**Pneumatic swing-arm sprue picker for small injection presses**

**Who needs it and why**
- Moulding shops still take sprues out by hand or let them fall among the parts.
- The picker stands on the fixed platen, reaches into the open mould, grips the sprue, pulls it free, lifts it out, swings aside and drops it.

**What it must do**
- Vertical stroke: 600 mm. Wrist turn: 90°.
- Payload at the jaws: 2 kg.
- Sprues 4 to 10 mm thick, gripped anywhere from 80 to 250 mm in front of the platen face.
- Straight pull of at least 60 mm, with up to 50 N.
- Swing to either side of the press, adjustable from 60° to 80°.
- Down, grip, pull and up again in 3 s or less.
- Raised jaws at least 140 mm above the platen's top.

**Limits**
- Mass: 32 kg at most, so that two people can lift it on.
- Height: 1,500 mm at most above the platen, under the usual hoists and pipes.
- It must turn out of the way by hand for a mould change, without being unbolted.

**What it connects to**
- Platen top: four M10 bolts, 50 mm apart front to back and 180 mm across.
- Shop air at 0.5 MPa, 230 V mains, 24 V press signals.

**Safety**
- If air or power fails, a raised arm stays up and a held sprue isn't dropped.
- The press may close its mould only when the arm is clear.

**Environment**
- Indoors, 5 to 40 °C, with oil mist and plastic dust, in shift work.

**Business**
- 400 a year.
- Works cost: 2,000 euros or less each.
- Processes and suppliers are open.

**Design reasoning**

### What the brief asks of the arm

The hard case is the lowered arm. The jaws grip 340 mm below the beam's centre when raised and 940 mm below it when down. There the 50 N pull bends the arm sideways. Swung out level, the 2 kg load hangs on the same length: 20 N × 0.94 m = 19 N·m about the swing axis, or about 28 N·m with the arm's weight (an estimate).

The 3 s pick leaves about 1 s for each 600 mm stroke. The vertical axis runs at up to about 0.73 m/s, but a cylinder that starts empty can jump, so its end stops are reckoned for 1.5 m/s. With some 4.5 kg moving, an end stop then takes ½ × 4.5 × 1.5² = 5 J, besides the cylinder's own push.

### Choosing the layout

| Question | Chosen | Alternative, and why it loses |
|---|---|---|
| 600 mm stroke | One cylinder standing on the carriage | A belt-doubled arm is lower, but the single stage already fits under 1,500 mm and needs no belt or second slide |
| Swing | Cylinder and slotted link | A bore-40 rack actuator needs a 45 mm pitch radius for 28 N·m (28 / 628 N), so a 90 mm pinion on the column's head, plus movable stops |
| Keeping the arm from twisting | The cylinder's own rod | A second guide tube adds 1.1 kg to the moving arm and two more bushings |
| Beam guides | Round shafts and ball bushings | Profile rails are stiffer, but need long milled seats; the shafts also carry the sliding clamp and stops |

The cost aim settles the last two rows, and favours catalogue cylinders for the swing, kick and vertical axes.

### Swinging without tilting the beam

The swing axis lies 514 mm above the platen. The open jaws hang about 351 mm below it, which leaves 163 mm of clearance.

The cylinder (bore 40, stroke 120) pivots low on the column and pushes a stud clamped in the link's slot. The slot is an arc of 311 mm radius about the cylinder's lower pin, so the raised arm stays upright wherever the stud is set. The slot's end gives 50° of swing; 13° in from there gives 90°. The other half of the slot serves the other side of the press.

The shaft runs in a 6206 and a 6205 bearing, 80 mm apart. An absorber stop may bend it by about 285 N·m at the front bearing (an estimate to be tested): 285,000 / 2,651 mm³ = 108 MPa on 30 mm of C45. It therefore keeps almost its full diameter until 12 mm before the rear bearing.

### Reaching and pulling

Two 16 mm hardened shafts lie between a milled bracket and an end cap, flanked by extruded rails. The carriage rides them on four bushings. A clamp pinched on both shafts holds the kick cylinder, so sliding the clamp sets the reach. The cylinder retracts to pull the sprue.

The arm's guide is a 20 mm tube with a 3 mm wall, in two bushings 104 mm apart. Fully down, a 50 N pull loads the lower bushing with 50 × 922 / 104 = 443 N. It bends the tube to 50 × 818 / 597 mm³ = 69 MPa, and the jaws lag by 50 × 818² × 922 / (3 × 206,000 MPa × 5,970 mm⁴) = 8 mm.

### Air force on each axis

| Axis | Needed | Available at 0.5 MPa |
|---|---|---|
| Swing, out at 90° | 28 N·m | 41 N·m pulling, 47 pushing |
| Kick | 50 N | 132 N pulling, bore 20, rod 8 |
| Vertical, up | 45 N | 206 N, bore 25, rod 10 |
| Wrist | Turn a centred sprue | 100 N × 8.5 mm = 0.85 N·m before seals |

The jaw piston moves 53 mm per radian of jaw. With 119 N on it, each jaw presses with 119 × 53 / 2 / 32 = 99 N, or about 60 N after friction (an estimate). The jaws' curved slots keep this ratio the same for thick and thin sprues. Upright ribs bite against the pull, and vees across them seat the sprue.

Shock absorbers stop the arm at both ends. Solid stops meet it with 1 mm of absorber stroke unused.

From 1.5 m/s, the other 9 mm would put 2 × 1.5² / (2 × 0.009) = 250 N on a 2 kg sprue. The jaws' vees hold a 10 mm sprue with about 52 N before friction helps (an estimate), and speed controls can be left open. The vertical cylinder therefore breathes through a fixed orifice in each of its fittings, 1.4 mm in the lower and 1.7 mm in the upper. They cap the arm at about 0.59 m/s down and 0.73 m/s up. If the absorbers brake evenly, the sprue then loads the jaws with 39 N and 10 N of its weight at the lower stop, swung out by 60°, and with 59 − 20 = 39 N at the upper one.

### Turning aside for a mould change

The column stands on a steel collar that turns on a king pin, keyed by its square to the foot. A lever screw clamps it. A sprung 8 mm index pin, 41 mm from the axis, holds both ends of the 90° turn. A yaw load of 150 N·m (an estimate) puts 3.7 kN on it, or 73 MPa in shear.

### Materials and processes at 400 a year

| Pieces | Material | Process, and what it asks |
|---|---|---|
| Foot, column, carriage | A356 | Sand cast, bored; draft, machining stock, cores for the hollows |
| Rails | 6063-T6 | Extruded: 432 m a year from one die; screw ports in the section |
| Bracket, end cap, clamps, wrist body | 6061-T6 | Milled; open pockets, sawn slits |
| Shafts, pins, studs | C45, 42CrMo4 | Turned |
| Guide shafts, guide tube | Hardened shafting | Bought ground, cut and tapped |
| Link, collar, retainer, flange | S235 | Laser cut, then bored or drilled |
| Valve plates, box chassis | DC01 | Laser cut and bent |
| Hood, carriage cover | ABS | Moulded; 1.5° draft, slots open at the rim |
| Box lid | ABS V0 | Moulded; it encloses mains wiring |
| Jaws | 42CrMo4 | Milled |

Valves, absorbers, bearings, switches, fittings and all cylinders but the wrist's and the gripper's are bought.

### Losing air or power

A stop opens the valves' 24 V rail, and a dump valve vents the supply. Closed-centre valves hold swing and vertical where they are. A spring pushes a pin into a groove on the raised arm's rod, and a check valve keeps the jaws loaded. Kick and wrist go slack.

The permit to close the mould passes a relay that only the arm-up or swung-out switch can feed.

### Hoses that follow five movements

Air and wires rise through the hollow column and cross to the hood in a 34 mm conduit. Clips carry them along the far rail to the carriage, with a loop for reach and kick. The wrist and gripper lines go through a 12 mm hose and down inside the guide tube. The dump, swing and kick valves sit under the hood; those for vertical, wrist and jaws ride on the carriage.

### Assembly and service

1. Join collar and column, and set them on the foot.
2. Fit the front bearing and swing cylinder, then bracket and shaft from the front; spacer, rear bearing and locknut go in from behind.
3. Slide the stops, carriage and kick clamp onto the shafts, then close the beam with rails and end cap.
4. Let the vertical cylinder down into the carriage with its flange and fittings already on.
5. Add tube, wrist and gripper, then valves, box and lines.

Each cover comes off with four screws.

### Check against the brief

| Target | Verdict |
|---|---|
| Stroke 600 mm, wrist 90° | Met: stop collar set for 600 mm; 13.35 mm of rack on an 8.5 mm pitch radius turns 90° |
| Payload 2 kg | To be tested; the drives carry it, and fixed orifices throttle the stroke for the grip |
| Sprues 4 to 10 mm | Jaws open about 15 mm; grip to be tested |
| Grip 80 to 250 mm from the platen | Met: 57 to 275 mm |
| Pull 60 mm | Not shown at 50 N: the 75 mm stroke loses about 8 mm to the tube's bend and 3 mm to twist. The 64 mm left must be measured with all play, and the kick cylinder lengthened if it falls short |
| Pull 50 N | Cylinder gives 132 N; jaw hold to be tested |
| Swing 60° to 80°, either side | Met: 50° to 90° |
| Pick in 3 s | To be tested; at the capped speeds the two strokes take about 1.8 s |
| Jaws 140 mm clear | Met: 163 mm |
| Mass 32 kg | Met: 28 kg |
| Height 1,500 mm | Met: about 1,360 mm at the hose loop |
| Turns aside by hand | Met: 90° |
| Platen bolts, air, mains, press signals | Met: four 11 mm slots for M10 at 50 × 180 mm; forces reckoned at 0.5 MPa; 230 V inlet; 24 V press socket |
| Safe on air or power loss; mould permit | Provided; to be tested |
| Environment and shift work | To be tested: an endurance run in oil mist and plastic dust, at 5 and 40 °C |
| 400 a year | Processes chosen for it; capacity to be tested |
| 2,000 euros | Not costed; served by catalogue cylinders, round shafts, sand castings and one guide tube |

Two weak spots stay open. With only the rod against twist, the lowered jaws turn by about 7° under a 50 N pull (an estimate), so the pull isn't quite straight. Either the arm gets a second guide tube, or the buyer must allow the turn; that answer isn't in yet.

The other is the jaws' hold on 2 kg at an absorber stop. The orifices cap the stroke even if someone forgets to turn the speed controls down, but the margin is small, and a cylinder that starts empty can still jump. At 1.5 m/s, 250 N would tear the sprue out of the jaws. The controller must therefore fill the end that the piston will move toward before the first loaded stroke; this sequence isn't in the model yet. Before release, the jaws must keep 2 kg in a test with the speed controls fully open, the first stroke after a stop included, and the 3 s pick must be timed with the same orifices. If the sprue slips, the orifices must be smaller.

design.py (build123d, millimetres) builds the pieces and their assembly, and ends with product, the parts list, where each made piece names the folder of its shop programs. Its other words: bodies: what moves as one, the first standing still; joins: how the copies of a body hold; joints: a tree, each at 0 in the pose drawn; after: joints that move first; holds_by: the pair that keeps a setting, or hand, or load; stops: copies that meet at the end of a range; loops: pins that close a linkage; couples: gears, screws, belts and cables; followers: pushed along until they touch; springs: their two ends; cables: drawn only; order: each copy with the way it comes from, and how far; show: about six seconds of the product at work; stands: false if it is held, hung or bolted down; mounted: what a wall, door or bench holds; edge: stands at a table's edge; carries: the load of its use; yearly: how many are made in a year; spec: the ratings, loads, sizes and flows of such a product; drives: what moves each axis; tools: tool points with their payload. Part 1 of 5:

FILE: design.py
"""Pneumatic swing-arm sprue picker, 600 mm stroke, with a 90 degree wrist."""
import math
from bisect import bisect
from collections import namedtuple
from functools import cache
from itertools import accumulate

from build123d import *


X, Y, Z = Vector(1, 0, 0), Vector(0, 1, 0), Vector(0, 0, 1)
COARSE = {3: 0.5, 4: 0.7, 5: 0.8, 6: 1, 8: 1.25, 10: 1.5, 12: 1.75, 16: 2}  # ISO 261
G18, G18_PITCH, G14, G14_PITCH = 9.7, 0.907, 13.2, 1.337  # G1/8 and G1/4 air ports, ISO 228
EDGE, CENTRE = 0.5, 2.5  # lead-in on seats, spigots and shaft ends; depth of a centre hole
BLEND = 2.5  # where bosses meet a casting
TIGHT = 0.02  # interference of bearing rings and pins
Bore = namedtuple("Bore", "kind at way d depth through pitch head")


def drilled(at, way, d, depth, through=True, head=None):
    """head: (diameter, depth) of a counterbore, or (diameter, 0) for a countersink."""
    return Bore("drill", Vector(at), Vector(way).normalized(), d, depth, through, 0, head)


def tapped(at, way, d, depth, through=False, pitch=None):
    return Bore("tap", Vector(at), Vector(way).normalized(), d, depth, through, pitch or COARSE[d], None)


def fitted(at, way, d, depth, through=True):
    """An H7 hole, reamed or bored."""
    return Bore("fit", Vector(at), Vector(way).normalized(), d, depth, through, 0, None)


CLINCH = {3: (4.2, 6.3, 1.5), 4: (5.4, 7.9, 2)}  # self-clinching nuts: shank, body, height
LOCK_WASHER = {3: (3.2, 5.5, 0.45), 5: (5.3, 9, 0.6), 6: (6.4, 10, 0.7)}  # serrated, under screws that clamp only a sheet: bore, outside, thickness
LIMITER, LIMITER_PROUD = (4.5, 6), 0.2  # split steel sleeves (bore, outside) stand proud of the covers' walls, so that the screws clamp no plastic


def clinch_holes(taps):
    """The sheet's holes for the clinch nuts that carry these threads."""
    return [drilled(h.at, h.way, CLINCH[h.d][0], h.depth) for h in taps]


def male(d, pitch, low, high):
    return {"male": True, "d": d, "pitch": pitch, "from": [0, 0, low], "to": [0, 0, high]}


def female(d, pitch, low, high):
    return {**male(d, pitch, low, high), "male": False}


def polar(radius, degrees, z=0):
    return Vector(radius * math.cos(math.radians(degrees)), radius * math.sin(math.radians(degrees)), z)


def folded(plane, t, angle):
    """The underside of a flange that is bent up from the x axis of plane, with an inside radius of t."""
    hinge = Axis(plane.origin + plane.z_dir * 2 * t, plane.x_dir)
    up = plane.z_dir.rotate(hinge, angle)
    return Plane(hinge.position - up * 2 * t, plane.x_dir, up)


def edge_plane(at, out, up):
    """The start of a bend on a sheet's underside: y leads out over the edge, z through the sheet."""
    return Plane(at, Vector(out).cross(Vector(up)), up)


def on_plane(plane, x, y, z=0):
    return plane.from_local_coords((x, y, z))


def further(plane, run):
    return plane.shift_origin(on_plane(plane, 0, run))


# ---------------------------------------------------------------- Axes
AXIS_Z = 514  # swing axis and middle of the beam, above the platen
ARM_X = -281  # plane of the guide tube and the vertical cylinder
SWIVEL, SWING, KICK, DROP, WRIST_TURN = 90, 90, 75, 600, 90
AIR = 0.5  # MPa

# ---------------------------------------------------------------- Foot and swivel
SOLE_X, SOLE_HALF, SOLE_T = (-143, -45), 109, 18
BOLT_X, BOLT_Y, BOLT_SLOT = (-124, -74), 90, 11  # platen face: four M10 bolts on 50 x 180
FOOT_H, FOOT_DECK = 86, 76
FOOT_ROWS = [(-3, -138, 64, 84, 2.6), (12, -128, 62, 80, 2.6), (21, -104, 61, 71, 2.5), (31, -85, 60, 64, 2.4),  # z, x from, x to, half width, fullness
             (46, -69, 59, 59, 2.2), (66, -60, 57, 57, 2), (FOOT_H + 3, -55, 55, 55, 2)]
FOOT_ROOM = [(-3, -92, 50, 62, 2.4), (14, -80, 49, 56, 2.3), (31, -65, 48, 51, 2.2), (50, -54, 47, 47, 2.1), (FOOT_DECK - 2, -45, 45, 45, 2)]
FOOT_BACK = (-4, 30)  # the open back leans from the sole to the deck
SPIGOT_D, PILOT_D, PILOT_H, LOCK_FACE_D = 36, 60, 4, 56
SPIGOT_SQUARE, SQUARE_ROUND, SQUARE_Z = 28, 6, (-9, 0.5)  # keys the spigot to the foot: the collar turns on it, and the lock screw draws its flange down
STOP_R, STOP_PIN, STOP_FROM, STOP_DEPTH = 42, 8, 180, 8  # swivel stop pin and its groove
COLLAR_R, COLLAR_T, TONGUE_R, TONGUE_Y = 60, 20, 14, -86
COLUMN_Z = FOOT_H + COLLAR_T
BASE_BOLTS = [polar(42, a) for a in (45, 135, 225, 315)]
INDEX_R, INDEX_AT, INDEX_PIN, INDEX_STROKE = 41, 22.5, 8, 8  # a sprung pin holds the column at work and parked
INDEX_TAP = tapped(polar(INDEX_R, INDEX_AT, FOOT_H), -Z, 16, FOOT_H - FOOT_DECK, through=True, pitch=1.5)
INDEX_SEAT_W = 28
COLLAR_HOLES = [fitted((0, 0, 0), Z, SPIGOT_D, COLLAR_T), fitted(polar(STOP_R, STOP_FROM), Z, STOP_PIN - TIGHT, COLLAR_T),
                *[fitted(polar(INDEX_R, INDEX_AT - a), Z, INDEX_PIN, COLLAR_T) for a in (0, SWIVEL)], *[drilled(p, Z, 9, COLLAR_T, head=(15, 9)) for p in BASE_BOLTS]]
# Turned outlines are lists of (diameter, up to z), from the first z.
SPIGOT_STEPS = (SQUARE_Z[0], [(SPIGOT_D - 0.05, COLLAR_T), (PILOT_D - 0.1, COLLAR_T + PILOT_H)])
SPIGOT_HOLES = [tapped((0, 0, SQUARE_Z[0]), Z, 16, COLLAR_T + PILOT_H - SQUARE_Z[0], through=True)]
LOCK_STEPS = (-18, [(50, 0), (13, 4), (16, 26)])
LEVER_AT, LEVER_DROOP, LEVER_D, LEVER_L, LEVER_SEAT = -30, 13, 8, 152, 18
LEVER_WAY = polar(1, LEVER_AT, -math.tan(math.radians(LEVER_DROOP))).normalized()
LEVER_ROOT, LEVER_UP = Vector(0, 0, -3.5), LEVER_WAY.cross(Z).cross(LEVER_WAY).normalized()
LEVER_PINCH = LEVER_ROOT + LEVER_WAY * 15 - LEVER_UP * LEVER_D / 2  # where its set screw bears
SOCKET_TURNS = range(0, 360, 72)  # wherever the thread comes tight, one socket faces the foot's open back
LEVER_SOCKETS = [drilled((LEVER_ROOT + LEVER_WAY * 27).rotate(Axis.Z, a), -LEVER_WAY.rotate(Axis.Z, a), LEVER_D + 0.1, LEVER_SEAT, through=False) for a in SOCKET_TURNS]
LOCK_HOLES = [*LEVER_SOCKETS, *[tapped((LEVER_PINCH - LEVER_UP * 8).rotate(Axis.Z, a), LEVER_UP.rotate(Axis.Z, a), 5, 9, through=True) for a in SOCKET_TURNS]]
LOCK_THREAD, LOCK_TURN = male(16, 2, 4, 26), 21.4

# ---------------------------------------------------------------- Column
COLUMN_ROWS = [(COLUMN_Z - 3, -56, 56, 56, 2), (114, -55, 55, 55, 2), (134, -52, 53, 51, 2.1), (200, -51, 48, 46, 2.3), (320, -50, 41, 43, 2.5),
               (400, -49, 36, 41, 2.6), (438, -50, 37, 41, 2.6), (462, -53, 45, 40, 2.6), (486, -55, 52, 37, 2.8), (AXIS_Z, -55, 53, 33, 2.8)]
COLUMN_ROOM = [(COLUMN_Z + 14, -28, 28, 28, 2), (140, -40, 41, 39, 2.1), (165, -44, 43, 41, 2.2), (200, -44, 41, 39, 2.3), (320, -43, 34, 36, 2.5),
               (400, -42, 29, 34, 2.6), (438, -40, 27, 33, 2.6), (470, -35, 19, 29, 2.6), (AXIS_Z, -31, 13, 24, 2.6)]
HEAD_R, HEAD_X, HEAD_ROUND = 48, (-58, 58), 13
HEAD_ROOM_D, HEAD_ROOM_X, HEAD_CORE_D, BASE_CORE_D = 72, (-37, 17), 40, 54
FRONT_BEARING, REAR_BEARING, REAR_BEARING_X, NUT_ROOM_D = (30, 62, 16), (25, 52, 15), 22, 55  # 6206 and 6205
NUT_ROOM_X, LOCKNUT = 40, (25, 40, 10.5)
PIVOT_Z, PIVOT_FACE, PIVOT_BOSS = 123, -64, 30
CONDUIT_Z, CONDUIT_FACE, CONDUIT_BOSS, CONDUIT_D = 322, 56, 48, 34
BOX_BACK, BOX_PADS, PAD, BOX_WAY_Z, BOX_WAY_BOSS = -56, (142, 268), (56, 22), 205, 36
FILTER_FACE, FILTER_PAD_Z, FILTER_Z, PAD_SCREW_X = 52, 274, 240, 19
RETAINER_D, RETAINER_T, RETAINER_BORE = (92, 4, 54)
RETAINER_SCREWS = [polar(39.5, a) for a in (45, 135, 225, 315)]
# The front bearing locates the shaft. The rear one floats in a seat that is open at both ends, and goes in from the back.
COLUMN_SEATS = [fitted((HEAD_X[0], 0, AXIS_Z), X, FRONT_BEARING[1] - TIGHT, FRONT_BEARING[2], through=False),
                fitted((HEAD_ROOM_X[1], 0, AXIS_Z), X, REAR_BEARING[1], NUT_ROOM_X - HEAD_ROOM_X[1], through=False),
                fitted((HEAD_X[1], 0, AXIS_Z), -X, NUT_ROOM_D, HEAD_X[1] - NUT_ROOM_X, through=False), fitted((0, 0, COLUMN_Z), Z, PILOT_D, PILOT_H + 0.5, through=False)]
REAR_MOUTH = fitted((NUT_ROOM_X, 0, AXIS_Z), -X, REAR_BEARING[1], 1, through=False)
SHOULDER_D, SHOULDER_X = 55, HEAD_ROOM_X[0] + 3
RETAINER_TAPS = [tapped((HEAD_X[0], p.X, AXIS_Z + p.Y), X, 4, 10) for p in RETAINER_SCREWS]
PIVOT_TAP = tapped((PIVOT_FACE, 0, PIVOT_Z), X, 14, 23, pitch=1.5)
CONDUIT_TAP = tapped((CONDUIT_FACE, 0, CONDUIT_Z), -X, 32, 27, through=True, pitch=1.5)
BOX_TAPS = [tapped((s * PAD_SCREW_X, BOX_BACK, z), Y, 6, 12) for z in BOX_PADS for s in (-1, 1)]
FILTER_TAPS = [tapped((s * PAD_SCREW_X, FILTER_FACE, FILTER_PAD_Z), -Y, 5, 10) for s in (-1, 1)]
HOSE_WAY = drilled(polar(58, 220, 222), polar(1, 40), 24, 20)
COLUMN_HOLES = [*COLUMN_SEATS, *RETAINER_TAPS, PIVOT_TAP, CONDUIT_TAP, *BOX_TAPS, *FILTER_TAPS, HOSE_WAY,
                drilled((0, BOX_BACK, BOX_WAY_Z), Y, 22, 20), drilled((0, 47, FILTER_Z), -Y, 12, 11),
                *[tapped(p + Z * COLUMN_Z, Z, 8, 16) for p in BASE_BOLTS]]
RETAINER_HOLES = [drilled(p + Z * RETAINER_T, -Z, 4.5, RETAINER_T, head=(9, 0)) for p in RETAINER_SCREWS]

# ---------------------------------------------------------------- Beam: x as in the robot, y and z from the swing axis
BEAM_HALF, BEAM_EDGE, BEAM_H, BEAM_CORNER = 128, 118, 34, 6
RAIL_X, RAIL_IN, RAIL_WALL, RAIL_WEB = (-622, -82), 104, 2.6, (6, 4)  # web: height and thickness
RAIL_L = RAIL_X[1] - RAIL_X[0]
FLUTE_R, FLUTE_DEPTH = 3, 0.8  # the line along the flank, over the web
PORTS, PORT_D, PORT_BOSS = [(111, 26), (113, 9), (111, -26)], 4.2, 10
FLANK_R = (BEAM_H ** 2 + (BEAM_HALF - BEAM_EDGE) ** 2) / (2 * (BEAM_HALF - BEAM_EDGE))
TICKS, TICK_PITCH, TICK_ANGLE, TICK = 7, 55, 19.5, (1.5, 6)  # the angle is down the flank from its crown
TICK_DEPTH = 0.5  # square to the flank
TICK_WAY = Y.rotate(Axis.X, -TICK_ANGLE)
TICK_FLOOR = Plane(Y * (BEAM_HALF - FLANK_R) + TICK_WAY * (FLANK_R - TICK_DEPTH), X, TICK_WAY)
RAIL_HOLES = [tapped((s * RAIL_L / 2, y, z), -s * X, 5, 16) for s in (-1, 1) for y, z in PORTS]
CAP_T, CAP_ROUND, ARCH_R, ARCH_TOP, ARCH_FLARE = 16, 3, 22, 19, 20
GUIDE_D, GUIDE_Y, GUIDE_SEAT = 16, 80, 8  # ground shafting, bought at 60 HRC, for LM16UU bushings
GUIDE_L = RAIL_L + 2 * GUIDE_SEAT - 0.5
GUIDE_HOLES = [tapped((0, 0, 0), Z, 8, 16)]
CAP_HOLES = [*[drilled((RAIL_X[0] - CAP_T, s * y, z), X, 5.5, CAP_T, head=(9.5, 6)) for s in (-1, 1) for y, z in PORTS],
             *[fitted((RAIL_X[0], s * GUIDE_Y, 0), -X, GUIDE_D + 0.03, GUIDE_SEAT, through=False) for s in (-1, 1)]]
BRACKET_BACK, HUB_FRONT, HUB_HALF, HUB_TOP, HUB_BOSS_D = -64, -112, 50, 50, 39
KEY, KEY_X, KEYWAY_TOP = (8, 7, 32), -88, 18.3  # DIN 6885 key
LINK_T, LINK_TOP, LINK_NECK, LINK_PILOT = 10, 30, (56, -34), 40
LINK_SCREWS = [(s * 34, -16) for s in (-1, 1)]
LINK_PIN, LINK_PIN_AT = 8, (-34, 14)  # carries the swing's torque
PLATE_SCREWS = [(x, s * 38) for x in (-101, -75) for s in (-1, 1)]
BRACKET_RAIL_HOLES = [drilled((BRACKET_BACK, s * y, z), -X, 5.5, BRACKET_BACK - RAIL_X[1], head=(9.5, 8)) for s in (-1, 1) for y, z in PORTS]
BRACKET_GUIDE_HOLES = [drilled((BRACKET_BACK, s * GUIDE_Y, 0), -X, 9, 11, head=(17.9, 0)) for s in (-1, 1)]
BRACKET_HOLES = [*BRACKET_RAIL_HOLES, *BRACKET_GUIDE_HOLES, fitted((HUB_FRONT, 0, 0), X, FRONT_BEARING[0], HEAD_X[0] - HUB_FRONT),
                 *[fitted((RAIL_X[1], s * GUIDE_Y, 0), X, GUIDE_D + 0.03, GUIDE_SEAT, through=False) for s in (-1, 1)],
                 fitted((HUB_FRONT, *LINK_PIN_AT), X, LINK_PIN - TIGHT, BRACKET_BACK - HUB_FRONT),
                 *[tapped((HUB_FRONT, y, z), X, 8, 18) for y, z in LINK_SCREWS], *[tapped((x, y, HUB_TOP), -Z, 5, 12) for x, y in PLATE_SCREWS]]
LOCKNUT_X = REAR_BEARING_X + REAR_BEARING[2]
SHAFT_SHOULDER = REAR_BEARING_X - 12  # the shaft steps down close to the rear bearing, where it is hardly bent
SHAFT_STEPS = (HUB_FRONT - 8, [(LINK_PILOT - 0.05, HUB_FRONT), (29.98, HEAD_X[0]), (30, HEAD_X[0] + FRONT_BEARING[2] - 1), (29.8, SHAFT_SHOULDER),
                               (24.8, REAR_BEARING_X - 2), (25, LOCKNUT_X - 3), (22.5, LOCKNUT_X), (25, LOCKNUT_X + 13)])
SHAFT_THREAD = male(25, 1.5, LOCKNUT_X, SHAFT_STEPS[1][-1][1])
SPACER_STEPS, SPACER_BORE = (HEAD_X[0] + FRONT_BEARING[2], [(38, REAR_BEARING_X - 6), (32, REAR_BEARING_X)]), 25.2
SPACER_RECESS, SPACER_LEAD = (30.2, SHAFT_SHOULDER + 1 - SPACER_STEPS[0]), 1  # diameter and depth, clear of the shaft's shoulder; lead-in at its floor
# Kick stops pinch the guide shafts; their bumpers meet the carriage's deck, inboard of its bushings. y from the shaft
STOP_X, STOP_T, STOP_Y, STOP_HALF, BUMPER, BUMPER_Y = -159, 16, (-46, 21), 13, (15, 8), -38
PINCH_OUT, SLIT = 15, 2  # from a guide shaft to the screw that pinches it; width of the sawn slits
STOP_SCREW, BUMPER_TAP = drilled((0, PINCH_OUT, STOP_HALF), -Z, 6.6, STOP_HALF), tapped((-STOP_T / 2, BUMPER_Y, 0), X, 5, STOP_T, through=True)
STOP_HOLES = [fitted((-STOP_T / 2, 0, 0), X, GUIDE_D + 0.03, STOP_T), BUMPER_TAP, STOP_SCREW, tapped((0, PINCH_OUT, -STOP_HALF), Z, 6, STOP_HALF, through=True)]

# ---------------------------------------------------------------- Swing drive
# The slot is an arc about the cylinder's lower pin: the beam stays level at every setting.
SLOT_R, SLOT_W, SLOT_ANGLE, LOBE_R, LOBE_ANGLE = 311, 12.4, 19, 18, 21
SETTING_90 = 13.1  # from the slot's near end (50 degrees of swing) to the place that gives 90
SLOT_CENTRE = PIVOT_Z - AXIS_Z
LINK_HOLES = [fitted((HUB_FRONT, 0, 0), -X, LINK_PILOT, LINK_T), fitted((HUB_FRONT, *LINK_PIN_AT), -X, LINK_PIN + 0.03, LINK_T),
              *[drilled((HUB_FRONT - LINK_T, y, z), X, 9, LINK_T) for y, z in LINK_SCREWS]]
SWING_X, EYE_W, EYE_D, EYE_L = -80.2, 22, 32, 40
# Both pins are collar studs, drawn from the free end of the journal, where a washer keeps the eye on.
JOURNAL, PIN_COLLAR, PIN_FLATS, STUD_FLATS_L, EYE_WASHER = (15.95, EYE_W + 0.4), 26, 22, 10, (8.4, 24, 2)
STUD_X, PIVOT_X = SWING_X + JOURNAL[1] / 2, SWING_X - JOURNAL[1] / 2
STUD_FACE, PIVOT_SEAT = STUD_X - HUB_FRONT, PIVOT_FACE - PIVOT_X
STUD_STEPS = (0, [JOURNAL, (PIN_COLLAR, STUD_FACE), (12, STUD_FACE + 2), (9.6, STUD_FACE + 6), (12, STUD_FACE + 26)])  # along -x
PIVOT_STEPS = (0, [JOURNAL, (PIN_COLLAR, PIVOT_SEAT), (11.7, PIVOT_SEAT + 3), (14, PIVOT_SEAT + 20)])  # along x
STUD_THREAD, PIVOT_THREAD = male(12, 1.75, STUD_FACE + 6, STUD_FACE + 26), male(14, 1.5, PIVOT_SEAT + 3, PIVOT_SEAT + 20)
JOURNAL_TAP = tapped((0, 0, 0), Z, 8, 13)
# Cylinders: bore, rod, stroke, piston, barrel, cap, length from tail to mounting face, tail cap, nose cap, nose (diameter, length), rod out, rod thread (pitch, length)
Ram = namedtuple("Ram", "bore rod stroke piston barrel cap length tail front nose out thread")
SWING_RAM = Ram(40, 14, 120, 24, 42, 46, 216, 36, 36, (32, 18), 54, (1.5, 24))
KICK_RAM = Ram(20, 8, KICK, 20, 22, 27, 137, 21, 21, (22, 20), 44, (1.25, 20))  # ISO 6432
DROP_RAM = Ram(25, 10, DROP, 30, 27, 30, 662, 50, 24, (22, 22), 50, (1.25, 22))  # ISO 6432
SWING_FACE = 232  # from the lower pin to the swing cylinder's nose
NOSE_HOLE, NOSE_NUT = 22.5, (22, 27, 8)  # the ISO 6432 cylinders are turned to suit their ports, and clamped by their M22x1.5 nuts

# ---------------------------------------------------------------- Kick clamp: x from its front face
CLAMP_X, CLAMP_T, CLAMP_HALF, CLAMP_Z = -480, 25, 102, (-17, 21)
CLAMP_WEB, CLAMP_GAP = 11, 44  # thickness under the nose nut, and room for its socket
CLAMP_SCREW_Y = GUIDE_Y + PINCH_OUT
CLAMP_SCREWS = [drilled((CLAMP_T / 2, s * CLAMP_SCREW_Y, CLAMP_Z[1]), -Z, 6.6, CLAMP_Z[1]) for s in (-1, 1)]
CLAMP_HOLES = [drilled((0, 0, 0), X, NOSE_HOLE, CLAMP_WEB), *[fitted((0, s * GUIDE_Y, 0), X, GUIDE_D + 0.03, CLAMP_T) for s in (-1, 1)],
               *CLAMP_SCREWS, *[tapped((CLAMP_T / 2, s * CLAMP_SCREW_Y, CLAMP_Z[0]), Z, 6, -CLAMP_Z[0], through=True) for s in (-1, 1)]]

# ---------------------------------------------------------------- Carriage: x from the arm's plane, z from the swing axis
TUBE_Y, RAM_Y, ABSORBER = -24, 18, (31, -3)
DECK_X, DECK_T, BARREL_R, JOINT_BOSS_R = (-57, 46), 9, 20, 13
BOSS_X, BOSS_Y, BOSS_Z, BOSS_ROUND, RIB_R = 23, (-48, 41), (-143, 34), 9, 14
RAM_SEAT_Z, PORT_WINDOW = -9, (-50, 20)
# The vertical cylinder gets its flange and lower fitting on the bench, and is then let down into the carriage's pocket
MOUNT_T, MOUNT_R, MOUNT_EAR, MOUNT_LUG, NOSE_ROOM = 10, 16.5, 6.5, (24, -38), (33, -32)  # lug and room for the nut: diameter, down to z
MOUNT_Z, MOUNT_SCREWS = RAM_SEAT_Z - MOUNT_T, [polar(22, a) for a in (45, 225)]
MOUNT_HOLES = [drilled(Z * MOUNT_T, -Z, NOSE_HOLE, MOUNT_T), *[drilled(p + Z * MOUNT_T, -Z, 5.5, MOUNT_T) for p in MOUNT_SCREWS]]
MOUNT_TAPS = [tapped(p + Vector(0, RAM_Y, MOUNT_Z), -Z, 5, 12) for p in MOUNT_SCREWS]
LOCK_FACE, KEEPER_FACE, RIB_STEP, RIB_SEAT_D = -19.5, -44, 15, 33
PLATE_POSTS, POST_D = [(-41, s * 38) for s in (-1, 1)], 18
POINTER_POST, POINTER_Z = (4, -56), -54
KICK_BUSH, DROP_BUSH, DROP_SEAT = (GUIDE_D, 28, 37), (20, 32, 42), 146  # LM16UU and LM20UU
LOCK_Z, LOCK_STROKE, LOCK_SCREW_PITCH, LOCK_BODY = -87, 4, 36, (12, 20, 50)
KEEPER_SCREWS = [(s * 10, BOSS_Z[0] + 11) for s in (-1, 1)]
BUSH_KEEPS = [tapped((x, s * (GUIDE_Y - 19.5), 0), way, 5, 12) for x, way in zip(DECK_X, (X, -X)) for s in (-1, 1)]
POST_TAPS = [tapped((x, y, BOSS_Z[1]), -Z, 6, 14) for x, y in PLATE_POSTS]
LOCK_TAPS = [tapped((LOCK_FACE, RAM_Y, LOCK_Z + s * LOCK_SCREW_PITCH / 2), X, 4, 11, through=True) for s in (-1, 1)]
ABSORBER_TAPS = [tapped((*ABSORBER, BOSS_Z[1]), -Z, 14, 24, pitch=1.5), tapped((*ABSORBER, BOSS_Z[0] + RIB_STEP), Z, 14, 66, pitch=1.5)]
CARRIAGE_HOLES = [fitted((0, TUBE_Y, BOSS_Z[0]), Z, DROP_BUSH[1], DROP_SEAT, through=False), drilled((0, TUBE_Y, BOSS_Z[1]), -Z, 22, BOSS_Z[1] - BOSS_Z[0] - DROP_SEAT),
                  *[fitted((DECK_X[0], s * GUIDE_Y, 0), X, KICK_BUSH[1], DECK_X[1] - DECK_X[0]) for s in (-1, 1)],
                  drilled((0, RAM_Y, BOSS_Z[0]), Z, 20.5, NOSE_ROOM[1] - BOSS_Z[0]),
                  tapped((DECK_X[0], 0, 0), X, 8, 14), *ABSORBER_TAPS, *BUSH_KEEPS, *POST_TAPS,
                  fitted((LOCK_FACE, RAM_Y, LOCK_Z), X, 10, 11)]
CARRIAGE_TAPS = [*LOCK_TAPS, *MOUNT_TAPS, tapped((*POINTER_POST, POINTER_Z), Z, 5, 12), *[tapped((x, KEEPER_FACE, z), Y, 4, 13, through=True) for x, z in KEEPER_SCREWS]]
KICK_SPACER_STEPS = (0, [(KICK_BUSH[1] - 0.3, DECK_X[1] - DECK_X[0] - 2 * KICK_BUSH[2])])
DROP_SPACER_STEPS = (0, [(DROP_BUSH[1] - 0.3, DROP_SEAT - 2 * DROP_BUSH[2])])
KICK_SPACER_BORE, DROP_SPACER_BORE = 22, 26
SHEET = 2
KEEPER_W, KEEPER_H, KEEPER_LIP = 30, 19, 7
KEEPER_FOLD = edge_plane((0, KEEPER_FACE - SHEET, BOSS_Z[0] + SHEET), -Z, Y)
KEEPER_HOLES = [drilled((x, KEEPER_FACE - SHEET, z), Y, 4.5, SHEET) for x, z in KEEPER_SCREWS]
POINTER_W, POINTER_T, POINTER_RISE, POINTER_RUN, POINTER_H, POINTER_SLOT = 12, 1.5, 18, 58, 28, (4, 18)
POINTER_FOLD = edge_plane((POINTER_POST[0], POINTER_POST[1] - 16, POINTER_Z - POINTER_T), -Y, Z)
POINTER_KNEE = further(folded(POINTER_FOLD, POINTER_T, POINTER_RISE), POINTER_RUN)
ABSORBER_L, ABSORBER_STROKE, ABSORBER_CAP, ABSORBER_SPARE = 74, 10, 6, 1  # the arm meets a solid stop with so much of the stroke unused

# ---------------------------------------------------------------- Carriage cover and its plate
DRAFT = 1.5
LEAN = math.tan(math.radians(DRAFT))
COVER_RIM, COVER_HALF, COVER_WALL, COVER_ROUND = -16, 62, 2.5, 20
COVER_SIDE = [(COVER_RIM, 39, 0), (-174, 44, 60), (-130, 228, 28), (COVER_RIM, 236, 0)]  # x, z, corner radius
KNOB_X, KNOB_Z, KNOB_SLOT = (-94, -64, -34), 141, 23
RELIEF_SLOT, RELIEF_END, HOSE_NOTCH, FLOOR_NOTCH = 28, -121, (RAM_Y + 4, 14, -31), (96, -100)
COVER_SCREW_X, COVER_SCREW_Z = -28, (88, 185)
BACK_X, BACK_TOP, BACK_NECK, FLANGE_Z, FLANGE_L, WING = -19, 222, 45, (72, 201), 16, (88, 30)
RELIEF_W, RELIEF_RUN, RELIEF_TILT, RELIEF_TAB, RELIEF_AT, RELIEF_THREAD = 32, 63, 29, 38, 22, 20
BACK_HALF = COVER_HALF - COVER_WALL - (COVER_RIM - BACK_X + 2 * SHEET) * LEAN - 2 * SHEET
BACK_FOLDS = [edge_plane((BACK_X, s * BACK_HALF, 0), s * Y, -X) for s in (-1, 1)]
BACK_SIDES = [folded(p, SHEET, 90 + DRAFT) for p in BACK_FOLDS]
FOOT_FOLD = edge_plane((BACK_X, 0, BOSS_Z[1] + 2 * SHEET), -Z, -X)
TOP_FOLD = edge_plane((BACK_X, 0, BACK_TOP - 2 * SHEET), Z, -X)
TAB_FOLD = further(folded(TOP_FOLD, SHEET, 90), RELIEF_RUN)
RELIEF_SEAT = folded(TAB_FOLD, SHEET, RELIEF_TILT)
FLANGE_START = BACK_X - 2 * SHEET
GUARD_L, GUARD_DEPTH, GUARD_WALL = 25, 6, 1.2  # an edge guard on the plate's top arm, where the vertical cylinder's hose passes it


def on_side(side, x, z):
    """A point on the outside of one of the carriage plate's side flanges."""
    return side.origin + side.y_dir * (FLANGE_START - x) + Z * z


COVER_TAPS = [tapped(on_side(side, COVER_SCREW_X, z), side.z_dir, 4, SHEET, through=True) for side in BACK_SIDES for z in COVER_SCREW_Z]
COVER_HOLES = [drilled(h.at - h.way * COVER_WALL, h.way, LIMITER[1], COVER_WALL) for h in COVER_TAPS]
KNOB_HOLES = [drilled(on_side(BACK_SIDES[0], x, KNOB_Z), BACK_SIDES[0].z_dir, 10.5, SHEET) for x in KNOB_X]
# Valve blocks: z away from the mounting face, x across the stations, y along the valves.
STATION, MANIFOLD, VALVE, COIL, VALVE_SCREW, OUTLET = 19, (30, 58, 18), (18, 66, 27), 32, (5.5, 27), (9, 10, 13)
ARM_BLOCK = Plane((BACK_X - SHEET, 6, 108), -Y, -X)
ARM_STRIP = Plane((BACK_X - SHEET, 0, 196), -Y, -X)
STRIP, STRIP_PITCH, POLES, POLE_PITCH = (76, 18, 14), 66, 16, 3.5
STATIONS = [k * STATION for k in (-1, 0, 1)]
MANIFOLD_HALF = (len(STATIONS) * STATION + MANIFOLD[0]) / 2
MANIFOLD_SCREWS = [(s * (MANIFOLD_HALF - 7), 21) for s in (-1, 1)]


def block_taps(block, strip):
    return ([tapped(on_plane(block, x, y), -block.z_dir, 4, SHEET, through=True) for x, y in MANIFOLD_SCREWS]
            + [tapped(on_plane(strip, s * STRIP_PITCH / 2, 0), -strip.z_dir, 3, SHEET, through=True) for s in (-1, 1)])


ARM_BLOCK_TAPS = block_taps(ARM_BLOCK, ARM_STRIP)
STAY_Z, STAY_Y, STAY_BAND, STAY_SPACER = 170, 23, (15, 0.6), 5  # a DIN 3016 P-clip round the cylinder steadies the plate's top
STAY_TAP = tapped((BACK_X, RAM_Y + STAY_Y, STAY_Z), -X, 4, SHEET, through=True)
CARRIAGE_PLATE_TAPS = [*COVER_TAPS, *ARM_BLOCK_TAPS, STAY_TAP]

# ---------------------------------------------------------------- Hood and valve plate
HOOD_RIM, HOOD_HALF, HOOD_WALL, HOOD_ROUND = 38, 65, 3, 20
HOOD_SIDE = [(-134, HOOD_RIM, 0), (-130, 146, 86), (86, 146, 26), (90, HOOD_RIM, 0)]
HOOD_STEP, HOOD_NOTCH, HOOD_GLAND_Z, HOOD_GLAND_SLOT = (-54, 52), (-122, -94, 53), 80, 46
HOOD_SCREW_X, HOOD_SCREW_Z = (-31, 58), 62
TRAY_X, TRAY_NECK, TRAY_FLANGE_X, TRAY_FLANGE, TRAY_BACK = (-110, 72), 48, (-44, 66), 16, (64, 50)
TRAY_HALF = HOOD_HALF - HOOD_WALL - (HUB_TOP + 2 * SHEET - HOOD_RIM) * LEAN - 2 * SHEET
TRAY_FOLDS = [edge_plane((0, s * TRAY_HALF, HUB_TOP), s * Y, Z) for s in (-1, 1)]
TRAY_SIDES = [folded(p, SHEET, 90 + DRAFT) for p in TRAY_FOLDS]
TRAY_BACK_FOLD = edge_plane((TRAY_X[1], 0, HUB_TOP), X, Z)
HOOD_TAPS = [tapped(side.origin + X * x + side.y_dir * (HOOD_SCREW_Z - HUB_TOP - 2 * SHEET), side.z_dir, 4, SHEET, through=True) for side in TRAY_SIDES for x in HOOD_SCREW_X]
HOOD_HOLES = [drilled(h.at - h.way * HOOD_WALL, h.way, LIMITER[1], HOOD_WALL) for h in HOOD_TAPS]
HOOD_BLOCK = Plane((-22, 0, HUB_TOP + SHEET), Y, Z)
HOOD_STRIP = Plane((34, 0, HUB_TOP + SHEET), Y, Z)
VALVE_PLATE_TAPS = HOOD_TAPS + block_taps(HOOD_BLOCK, HOOD_STRIP)

# ---------------------------------------------------------------- Arm: x and z as on the carriage
TUBE_D, TUBE_WALL, TUBE_Z = 20, 3, (-172, 722)  # hollow shafting, bought ground and chromed at 60 HRC
TUBE_L = TUBE_Z[1] - TUBE_Z[0]
TUBE_HOLES = [tapped((0, 0, TUBE_L), -Z, 16, 12, pitch=1.5), drilled((0, 0, 0), Z, TUBE_D - 2 * TUBE_WALL, 2, head=(16, 0))]  # the lower mouth is eased for the lines
STRIKER_Z, RING_R, RING_H, STRIKER_T, STRIKER_R, RING_EAR = 694, 14.5, 24, 5, 9, (18, 24)
STRIKER_REACH = math.hypot(ABSORBER[0], ABSORBER[1] - TUBE_Y)
STRIKER_ANGLE = math.degrees(math.atan2(ABSORBER[1] - TUBE_Y, ABSORBER[0]))
SLEEVE_D, SLEEVE_H, SLEEVE_FLATS = 22, STRIKER_Z - DROP - BOSS_Z[1], (19, 12)  # locks the down absorber, and is the striker's solid stop
SLEEVE_STEPS = (0, [(SLEEVE_D, SLEEVE_H)])
SLEEVE_HOLES = [drilled((0, 0, SLEEVE_H), -Z, 14.5, SLEEVE_H - 22, through=False), tapped((0, 0, 0), Z, 14, 22, through=True, pitch=1.5)]
RING_SCREW = drilled((RING_EAR[0] / 2, -17, 14), -X, 6.6, RING_EAR[0] / 2)
RING_HOLES = [fitted((0, 0, RING_H), -Z, TUBE_D + 0.03, RING_H), RING_SCREW, tapped((-RING_EAR[0] / 2, -17, 14), X, 6, RING_EAR[0] / 2, through=True)]
WRIST_TOP, WRIST_UNDER, WRIST_LOW, WRIST_X = -147, -175, -184, 5
COUPLING_TOP = RAM_SEAT_Z - DROP_RAM.out + 11
COUPLING_STEPS = (WRIST_TOP, [(14, LOCK_Z - 14), (18, LOCK_Z - 4.5), (12, LOCK_Z + 4), (18, COUPLING_TOP)])  # the groove takes the drop lock's pin
COUPLING_FLATS = (12, WRIST_TOP, WRIST_TOP + 12)
COUPLING_HOLES = [tapped((0, 0, WRIST_TOP), Z, 6, 18), tapped((0, 0, COUPLING_TOP), -Z, 10, 14, pitch=1.25)]
# The coupling's jam nut is a cone that pushes the drop lock's pin back, so that a rising arm latches; a pin spanner tightens it
CONE_D, CONE_TIP, CONE_H, CONE_ANGLE, CONE_THREAD = 18, 11.6, 14, 20, 10.5
CONE_FOOT = CONE_H - (CONE_D - CONE_TIP) / 2 / math.tan(math.radians(CONE_ANGLE))
CONE_HOLES = [drilled((0, 0, CONE_H), -Z, 10.2, CONE_H - CONE_THREAD, through=False), tapped((0, 0, 0), Z, 10, CONE_THREAD, through=True, pitch=1.25),
              drilled((0, CONE_D / 2, 2.8), -Y, 3, 2, through=False)]
MODULE, TEETH, RACK_D, RACK_Z = 1, 17, 16, -161
PITCH_R = MODULE * TEETH / 2
RACK_X = WRIST_X + PITCH_R + RACK_D / 2 - MODULE
RACK_TRAVEL = PITCH_R * math.radians(WRIST_TURN)
BARREL_Y, BARREL_W, PLUG_L, WRIST_CAP_T, CAP_SCREW = (-52, 34), 28, 4, 5, 10
PLUG_D, WRIST_CAP_ROUND = RACK_D - 0.1, 2
EAR_X, EAR_Y, ROD_EAR_X = -21, (-38, 6), -12
WRIST_BOSS = ((ROD_EAR_X, 25), (-13, 27))
UPPER_BEARING, LOWER_BEARING, UPPER_BEARING_Z = (10, 19, 5), (12, 21, 5), -155  # 6800 and 6801
PINCH_X, PINCH_Z = -15.5, (WRIST_TOP - 7, WRIST_TOP - 20)
PINCH_HOLES = [drilled((PINCH_X, EAR_Y[0], z), Y, 5.5, TUBE_Y - EAR_Y[0]) for z in PINCH_Z]
ROD_HOLE = drilled((0, RAM_Y, WRIST_LOW), Z, 6.6, WRIST_TOP - WRIST_LOW, head=(11, 12))
CAP_TAPS = [tapped((RACK_X + i * CAP_SCREW, y, RACK_Z + k * CAP_SCREW), way, 3, 7) for y, way in zip(BARREL_Y, (Y, -Y)) for i in (-1, 1) for k in (-1, 1)]
LID_TAPS = [tapped((WRIST_X + s * 14, -4, WRIST_LOW), Z, 3, 6.5) for s in (-1, 1)]
PLUG_TAP = tapped((ROD_EAR_X, 27, WRIST_TOP - 10), X, 3, 7)
SEAL_RECESS, RACK_GROOVE = (RACK_D + 4, 1.15), RACK_D - 2.5
RACK_LEAD = (0.55, 1.5)  # a 20 degree cone under each recess eases the seals in: width and depth
WRIST_SEATS = [fitted((WRIST_X, 0, WRIST_LOW), Z, LOWER_BEARING[1] - TIGHT, LOWER_BEARING[2], through=False),
               fitted((WRIST_X, 0, UPPER_BEARING_Z - 1), Z, UPPER_BEARING[1] - TIGHT, UPPER_BEARING[2] + 1, through=False)]
PINION_ROOM_D = 20
WRIST_HOLES = [fitted((0, TUBE_Y, WRIST_TOP), -Z, TUBE_D + 0.03, WRIST_TOP - TUBE_Z[0], through=False), drilled((0, TUBE_Y, WRIST_TOP), -Z, 15, WRIST_TOP - WRIST_UNDER),
               drilled((WRIST_X, 0, WRIST_LOW), Z, 15, WRIST_TOP - WRIST_LOW), *WRIST_SEATS, fitted((RACK_X, BARREL_Y[0], RACK_Z), Y, RACK_D, BARREL_Y[1] - BARREL_Y[0]),
               ROD_HOLE, *PINCH_HOLES, *[tapped((PINCH_X, TUBE_Y, z), Y, 5, 14) for z in PINCH_Z], *CAP_TAPS, *LID_TAPS, PLUG_TAP]
RACK_L = BARREL_Y[1] - BARREL_Y[0] - 2 * PLUG_L - round(RACK_TRAVEL, 2)
RACK_Y = BARREL_Y[0] + PLUG_L
RACK_STEPS = (0, [(RACK_D - 0.05, 2), (RACK_GROOVE, 4), (RACK_D - 0.05, RACK_L - 4), (RACK_GROOVE, RACK_L - 2), (RACK_D - 0.05, RACK_L)])
RACK_GAPS = range(-6, 3)  # tooth gaps, counted from the one in mesh
BACKLASH = 0.1
PINION_FACE = (RACK_Z - 4.5, RACK_Z + 4.5)
CHUCK_TOP, CHUCK_H, CHUCK_HALF, CHUCK_Y, CHUCK_TAIL, SHAFT_GRIP, SHANK_D = -188, 30, 14, (-14, 22), (16, -46, 8, 24), 14, 20
PINION_STEPS = (CHUCK_TOP - SHAFT_GRIP + 0.5, [(11.98, WRIST_LOW - 1), (LOWER_BEARING[0] + TIGHT / 2, WRIST_LOW + LOWER_BEARING[2]), (14, PINION_FACE[0]), (MODULE * (TEETH + 2), PINION_FACE[1]),
                                               (12, UPPER_BEARING_Z), (UPPER_BEARING[0] + TIGHT / 2, UPPER_BEARING_Z + UPPER_BEARING[2])])
WRIST_CAP_HOLES = [tapped((0, 0, WRIST_CAP_T), -Z, 5, WRIST_CAP_T + PLUG_L, through=True),
                   *[drilled((i * CAP_SCREW, k * CAP_SCREW, WRIST_CAP_T), -Z, 3.4, WRIST_CAP_T) for i in (-1, 1) for k in (-1, 1)]]
WRIST_LID, WRIST_LID_T, WRIST_LID_BORE = (38, 24), 3, 17
WRIST_LID_HOLES = [drilled((h.at.X - WRIST_X, h.at.Y, -WRIST_LID_T), Z, 3.4, WRIST_LID_T, head=(6.7, 0)) for h in LID_TAPS]
CHUCK_SCREWS = [drilled((-CHUCK_HALF, 16, z), X, 5.5, CHUCK_HALF, head=(9.5, 2)) for z in (-7, -21)]
CHUCK_HOLES = [fitted((0, 0, -CHUCK_H), Z, 12, CHUCK_H), fitted((0, 0, -CHUCK_H), Z, SHANK_D, CHUCK_H - SHAFT_GRIP, through=False), *CHUCK_SCREWS,
               *[tapped((CHUCK_HALF, h.at.Y, h.at.Z), -X, 5, CHUCK_HALF, through=True) for h in CHUCK_SCREWS],
               *[tapped((CHUCK_TAIL[0] / 2, y, -16), -X, 5, CHUCK_TAIL[0], through=True) for y in (-25, -39)]]  # the tail takes a suction bracket

# ---------------------------------------------------------------- Gripper: z from the jaws' pivots
JAW_Z = 206 - AXIS_Z
GRIP_W, GRIP_CORNER, GRIP_Z, GRIP_SLOT = 26, 35, (-7, 47, 80), (18.3, 35)
GRIP_BORE, GRIP_FLOOR, GRIP_THREAD, GRIP_ROD, GRIP_STROKE = 20, 39, (22, 1, 7.5), 8, 14
GRIP_LEAD = 1.9  # length of the 15 degree cone that takes the piston's seal from the thread into the bore
JAW_Y, JAW_W, JAW_R, JAW_L, JAW_FACE, JAW_PAD, JAW_OPEN, TAIL_T = 6.5, 18, 5, 42, 7.4, -14, 15, 4.8
JAW_PIN, DRIVE_PIN_Z, JAW_POCKET, TOOL_Z, TAIL_R = 4, 29, (10, 20, 2), -32, (4.2, 4.5, JAW_R)
# The slot is curved so that the jaw turns evenly with the piston: shut, half open and open. It grips a thin sprue as hard as a thick one
JAW_SLOT = [Vector(JAW_Y, DRIVE_PIN_Z - GRIP_STROKE * (1 - k)).rotate(Axis.Z, JAW_OPEN * k) for k in (0, 0.5, 1)]
# Upright 90 degree ribs mesh with the other jaw's and bite against the kick's pull; 120 degree vees across them seat the sprue
TOOTH, RIB_DEPTH, SEAT_DEPTH = 4.5, 2.1, 1.15
RIB_GROOVES, SEATS = [(k + 0.75) * TOOTH for k in range(-3, 2)], [TOOL_Z + k * TOOTH for k in range(-1, 4)]
JAW_HOLE = fitted((-JAW_W / 2, 0, 0), X, JAW_PIN + 0.1, JAW_W)
GRIP_STEPS = (GRIP_Z[0], [(GRIP_CORNER, GRIP_Z[1]), (GRIP_W, GRIP_Z[2])])
SHANK_SEAT = (GRIP_THREAD[0] + 0.2, GRIP_Z[2] - 2.2)  # a smooth bore above the thread for the O-ring
RUN_OUT = (GRIP_THREAD[0] - GRIP_THREAD[1], GRIP_Z[2] - GRIP_THREAD[2] - 2)
GRIP_INSIDE = (GRIP_Z[2], [SHANK_SEAT, (GRIP_THREAD[0], GRIP_Z[2] - GRIP_THREAD[2]), RUN_OUT, (GRIP_BORE, GRIP_FLOOR), (GRIP_ROD + 0.1, GRIP_SLOT[1] - 2)])
GRIP_HOLES = [*[fitted((-GRIP_W / 2, s * JAW_Y, 0), X, JAW_PIN - TIGHT, GRIP_W) for s in (-1, 1)], drilled((0, GRIP_W / 2, GRIP_FLOOR + 3), -Y, 2, 4)]
PISTON_TOP, PISTON_H, LIP_GROOVE, MAGNET = GRIP_Z[2] - 7, 10, (14, 3), (12, 3)
LIP_Z = PISTON_TOP - PISTON_H + 2
PISTON_STEPS = (DRIVE_PIN_Z - 5, [(GRIP_ROD, PISTON_TOP - PISTON_H - 3), (15, PISTON_TOP - PISTON_H), (GRIP_BORE - 0.08, LIP_Z), (LIP_GROOVE[0], LIP_Z + LIP_GROOVE[1]), (GRIP_BORE - 0.08, PISTON_TOP)])
PISTON_HOLES = [fitted((-GRIP_ROD / 2, 0, DRIVE_PIN_Z), X, JAW_PIN - TIGHT, GRIP_ROD)]
MAGNET_SEAT = (MAGNET[0] + 0.1, MAGNET[1] + 0.5)
SHANK_Z = CHUCK_TOP - CHUCK_H - JAW_Z
SHANK_STEPS = (PISTON_TOP, [(GRIP_THREAD[0], GRIP_Z[2] - 2), (19.8, GRIP_Z[2]), (GRIP_W, SHANK_Z), (SHANK_D - 0.03, SHANK_Z + CHUCK_H - SHAFT_GRIP - 0.5)])  # 20 mm shank
SHANK_THREAD = male(*GRIP_THREAD[:2], PISTON_TOP, GRIP_Z[2] - 2)
PORT_FLAT = 1 - GRIP_W / 2  # the elbow's gasket seals on it
GRIP_PORT = tapped((0, PORT_FLAT, (GRIP_Z[2] + SHANK_Z) / 2), Y, 5, 8)
SHANK_HOLES = [drilled((0, 0, PISTON_TOP), Z, 5, 14, through=False), GRIP_PORT]
SPRING_D, SPRING_WIRE, SPRING_COILS, SPRING_FREE, SPRING_L = 18, 1.1, 4.5, 41, PISTON_TOP - PISTON_H - GRIP_FLOOR

# ---------------------------------------------------------------- Control box
BOX_X, BOX_Z, BOX_FRONT, BOX_WALL, BOX_ROUNDS, BOX_EDGE = (-50, 200), (107, 299), -110, 3, (10, 60), 5
BUZZER, BUZZER_D, MAINS_PLUG, MAINS_PLUG_D = (161, 258), 22, (43, -84), 20
PRESS_PLUG, PRESS_PLUG_D, PENDANT, PENDANT_D = (134, 268), 20, (175, 250), 16  # on the back, for 24 V only
CHASSIS_GAP, CHASSIS_TOP, CHASSIS_UNDER, CHASSIS_FLANGE = 4, (-38, 130), (-38, 186), 42
CHASSIS_INSET = BOX_WALL + 2 * SHEET * LEAN + 2 * SHEET
CHASSIS_FOLDS = [edge_plane((0, BOX_BACK, BOX_Z[0] + CHASSIS_INSET), -Z, -Y), edge_plane((0, BOX_BACK, BOX_Z[1] - CHASSIS_INSET), Z, -Y)]
CHASSIS_SIDES = [folded(p, SHEET, 90 + DRAFT) for p in CHASSIS_FOLDS]
BOX_SCREWS = [((92, 170), 14), ((-31, 117), 28)]  # places along the box and out along the flange: underneath, on top
BOX_LID_TAPS = [tapped(side.origin + X * x + side.y_dir * out, side.z_dir, 4, SHEET, through=True) for side, (xs, out) in zip(CHASSIS_SIDES, BOX_SCREWS) for x in xs]
BOX_LID_HOLES = [drilled(h.at - h.way * BOX_WALL, h.way, LIMITER[1], BOX_WALL) for h in BOX_LID_TAPS]
MAINS_SEAT = CHASSIS_SIDES[0].origin + X * MAINS_PLUG[0] + CHASSIS_SIDES[0].y_dir * (BOX_BACK - 2 * SHEET - MAINS_PLUG[1])
CHASSIS_FACE = BOX_BACK - SHEET
BOARD, BOARD_AT, BOARD_STAND, BOARD_INSET = (150, 96, 1.6), (112, 186), 8, 5
BOARD_HOLES = [(i * (BOARD[0] / 2 - BOARD_INSET), k * (BOARD[1] / 2 - BOARD_INSET)) for i in (-1, 0, 1) for k in (-1, 1)]
BOARD_PLUGS = {"supply": (-52, 41), "loom": (-68, 12), "swung in": (-68, -17), "swung out": (-68, -28), "press": (27, 41), "pendant": (68, 14), "buzzer": (57, 41)}

BOARD_PLANE = Plane((BOARD_AT[0], CHASSIS_FACE - BOARD_STAND, BOARD_AT[1]), X, -Y)
SUPPLY, SUPPLY_AT, SUPPLY_PITCH = (78, 51, 28), (76, 263), 55
FUSE_AT, EARTH_AT = (-26, 250), (12, 176)
CHASSIS_TAPS = [tapped((x, CHASSIS_FACE, z), Y, d, SHEET, through=True) for x, z, d in
                [(*FUSE_AT, 3), (*EARTH_AT, 4), *[(BOARD_AT[0] + x, BOARD_AT[1] + y, 3) for x, y in BOARD_HOLES]]]
SUPPLY_HOLES = [drilled((SUPPLY_AT[0] + s * SUPPLY_PITCH / 2, BOX_BACK, SUPPLY_AT[1]), -Y, 3.4, SHEET) for s in (-1, 1)]


# ================================================================ Features
def block(x, y, z, mode=Mode.ADD):
    with Locations((sum(x) / 2, sum(y) / 2, sum(z) / 2)):
        Box(abs(x[1] - x[0]), abs(y[1] - y[0]), abs(z[1] - z[0]), mode=mode)


def rod(at, way, d, length, mode=Mode.ADD):
    with Locations(Plane(at, z_dir=way)):
        Cylinder(d / 2, length, align=(Align.CENTER, Align.CENTER, Align.MIN), mode=mode)


def hexagon(at, way, across, length, mode=Mode.ADD):
    with BuildSketch(Plane(at, z_dir=way)) as flats:
        RegularPolygon(across / 2, 6, major_radius=False)
    extrude(flats.sketch, length, mode=mode)


def spun(points, mode=Mode.ADD):
    """Revolves (radius, z) points about z."""
    with BuildSketch(Plane.XZ) as half:
        Polygon(*points, align=None)
    revolve(half.sketch, Axis.Z, mode=mode)


def outline(steps, edge=EDGE):
    """(radius, z) along a stepped shaft. Ends and shoulders are chamfered; the edges of grooves are left square."""
    z, rows = steps
    sizes = [0, *(d for d, _ in rows), 0]
    groove = lambda k: 0 < k < len(sizes) - 1 and sizes[k - 1] > sizes[k] < sizes[k + 1]
    points = []
    for k, (d, to) in enumerate(rows, 1):
        start, end = (d - sizes[n] > 3 * edge and not groove(n) for n in (k - 1, k + 1))
        points += [(d / 2 - edge, z), (d / 2, z + edge)] if start else [(d / 2, z)]
        points += [(d / 2, to - edge), (d / 2 - edge, to)] if end else [(d / 2, to)]
        z = to
    return points


def turned(steps, bore=0):
    points = outline(steps)
    low, high, r = points[0][1], points[-1][1], bore / 2
    spun(points + ([(r + EDGE, high), (r, high - EDGE), (r, low + EDGE), (r + EDGE, low)] if bore else [(0, high), (0, low)]))


def centre_hole(steps):
    """For the lathe's tailstock, in the upper end."""
    top = steps[1][-1][1]
    spun([(0, top - CENTRE), (CENTRE * math.tan(math.radians(30)), top), (0, top)], Mode.SUBTRACT)


def core_d(hole):
    return round(hole.d - hole.pitch + 0.001, 1)


def core_depth(hole):
    return hole.depth + (0 if hole.through else 3 * hole.pitch)


def cut_holes(holes):
    cutters = []
    for h in holes:
        r, tip = h.d / 2, core_d(h) / 2
        if h.head:
            mouth = [(h.head[0] / 2, -0.3), (h.head[0] / 2, h.head[1]), (r, h.head[1] or h.head[0] / 2 - r)]
        else:
            mouth = [(r + EDGE, -0.3), (r + EDGE, 0), (r, EDGE)] if h.kind == "fit" and h.d >= 8 else [(r, -0.3)]
        if h.through or h.kind == "fit":
            floor = [(r, h.depth + 0.3 * h.through), (0, h.depth + 0.3 * h.through)]
        else:
            floor = [(r, h.depth), *([(tip, h.depth), (tip, core_depth(h))] if h.pitch else []), (0, core_depth(h) + 0.36 * tip)]
        half = Face(Wire.make_polygon([(x, 0, z) for x, z in [(0, -0.3), *mouth, *floor]]))
        cutters.append(Plane(h.at, z_dir=h.way).location * Solid.revolve(half, 360, Axis.Z))
    for cutter in cutters:
        add(cutter, mode=Mode.SUBTRACT)


def rounded(corners):
    """A face from (u, v, corner radius) points."""
    with BuildSketch() as face:
        Polygon(*[c[:2] for c in corners], align=None)
        for u, v, radius in corners:
            if radius:
                fillet(face.vertices().sort_by_distance((u, v, 0))[0], radius)
    return face.sketch if face.sketch.faces()[0].normal_at().Z > 0 else Sketch([-face.sketch.faces()[0]])


def pad(plane, shape, amount, mode=Mode.ADD, **more):
    """Extrudes a flat shape from a plane."""
    extrude(plane.location * shape, amount, dir=plane.z_dir, mode=mode, **more)


def flange(plane, t, angle, span, shape):
    """Bends a flange up from the x axis of plane, span wide, with the flat outline shape."""
    strip = Face(Wire.make_polygon([on_plane(plane, x, 0, z) for x, z in ((span[0], 0), (span[1], 0), (span[1], t), (span[0], t))]))
    add(Solid.revolve(strip, angle, Axis(plane.origin + plane.z_dir * 2 * t, plane.x_dir)))
    pad(folded(plane, t, angle), shape, t)


def tab(span, length, radius=3):
    return rounded([(span[0], 0, 0), (span[1], 0, 0), (span[1], length, radius), (span[0], length, radius)])


def section(z, x0, x1, half, n, slope):
    """A level outline, x0 to x1 long. n: 2 is an ellipse, 3 is fuller. Both sides lean in from y = 0 by slope."""
    middle, reach, edges = (x0 + x1) / 2, (x1 - x0) / 2, []
    turns = [k * math.pi / 400 for k in range(401)]
    rise = [abs(math.sin(t)) ** (2 / n) if 0 < k < 400 else 0 for k, t in enumerate(turns)]
    for wide in (half, -half):
        lean = slope * half
        fine = [Vector(middle + (reach - lean * r) * math.copysign(abs(math.cos(t)) ** (2 / n), math.cos(t)), wide * r, z) for t, r in zip(turns, rise)]
        run = [0, *accumulate((b - a).length for a, b in zip(fine, fine[1:]))]
        spots = [(bisect(run, s := run[-1] * k / 12) - 1, s) for k in range(1, 12)]
        points = [fine[0], *(fine[i] + (fine[i + 1] - fine[i]) * ((s - run[i]) / (run[i + 1] - run[i])) for i, s in spots), fine[-1]]
        ways = [Vector(-lean, way * wide, 0).normalized() * (run[-1] / 12) for way in (1, -1)]
        edges.append(Edge.make_spline(points, ways, parameters=list(range(13)), scale=False))
    return Wire(edges)
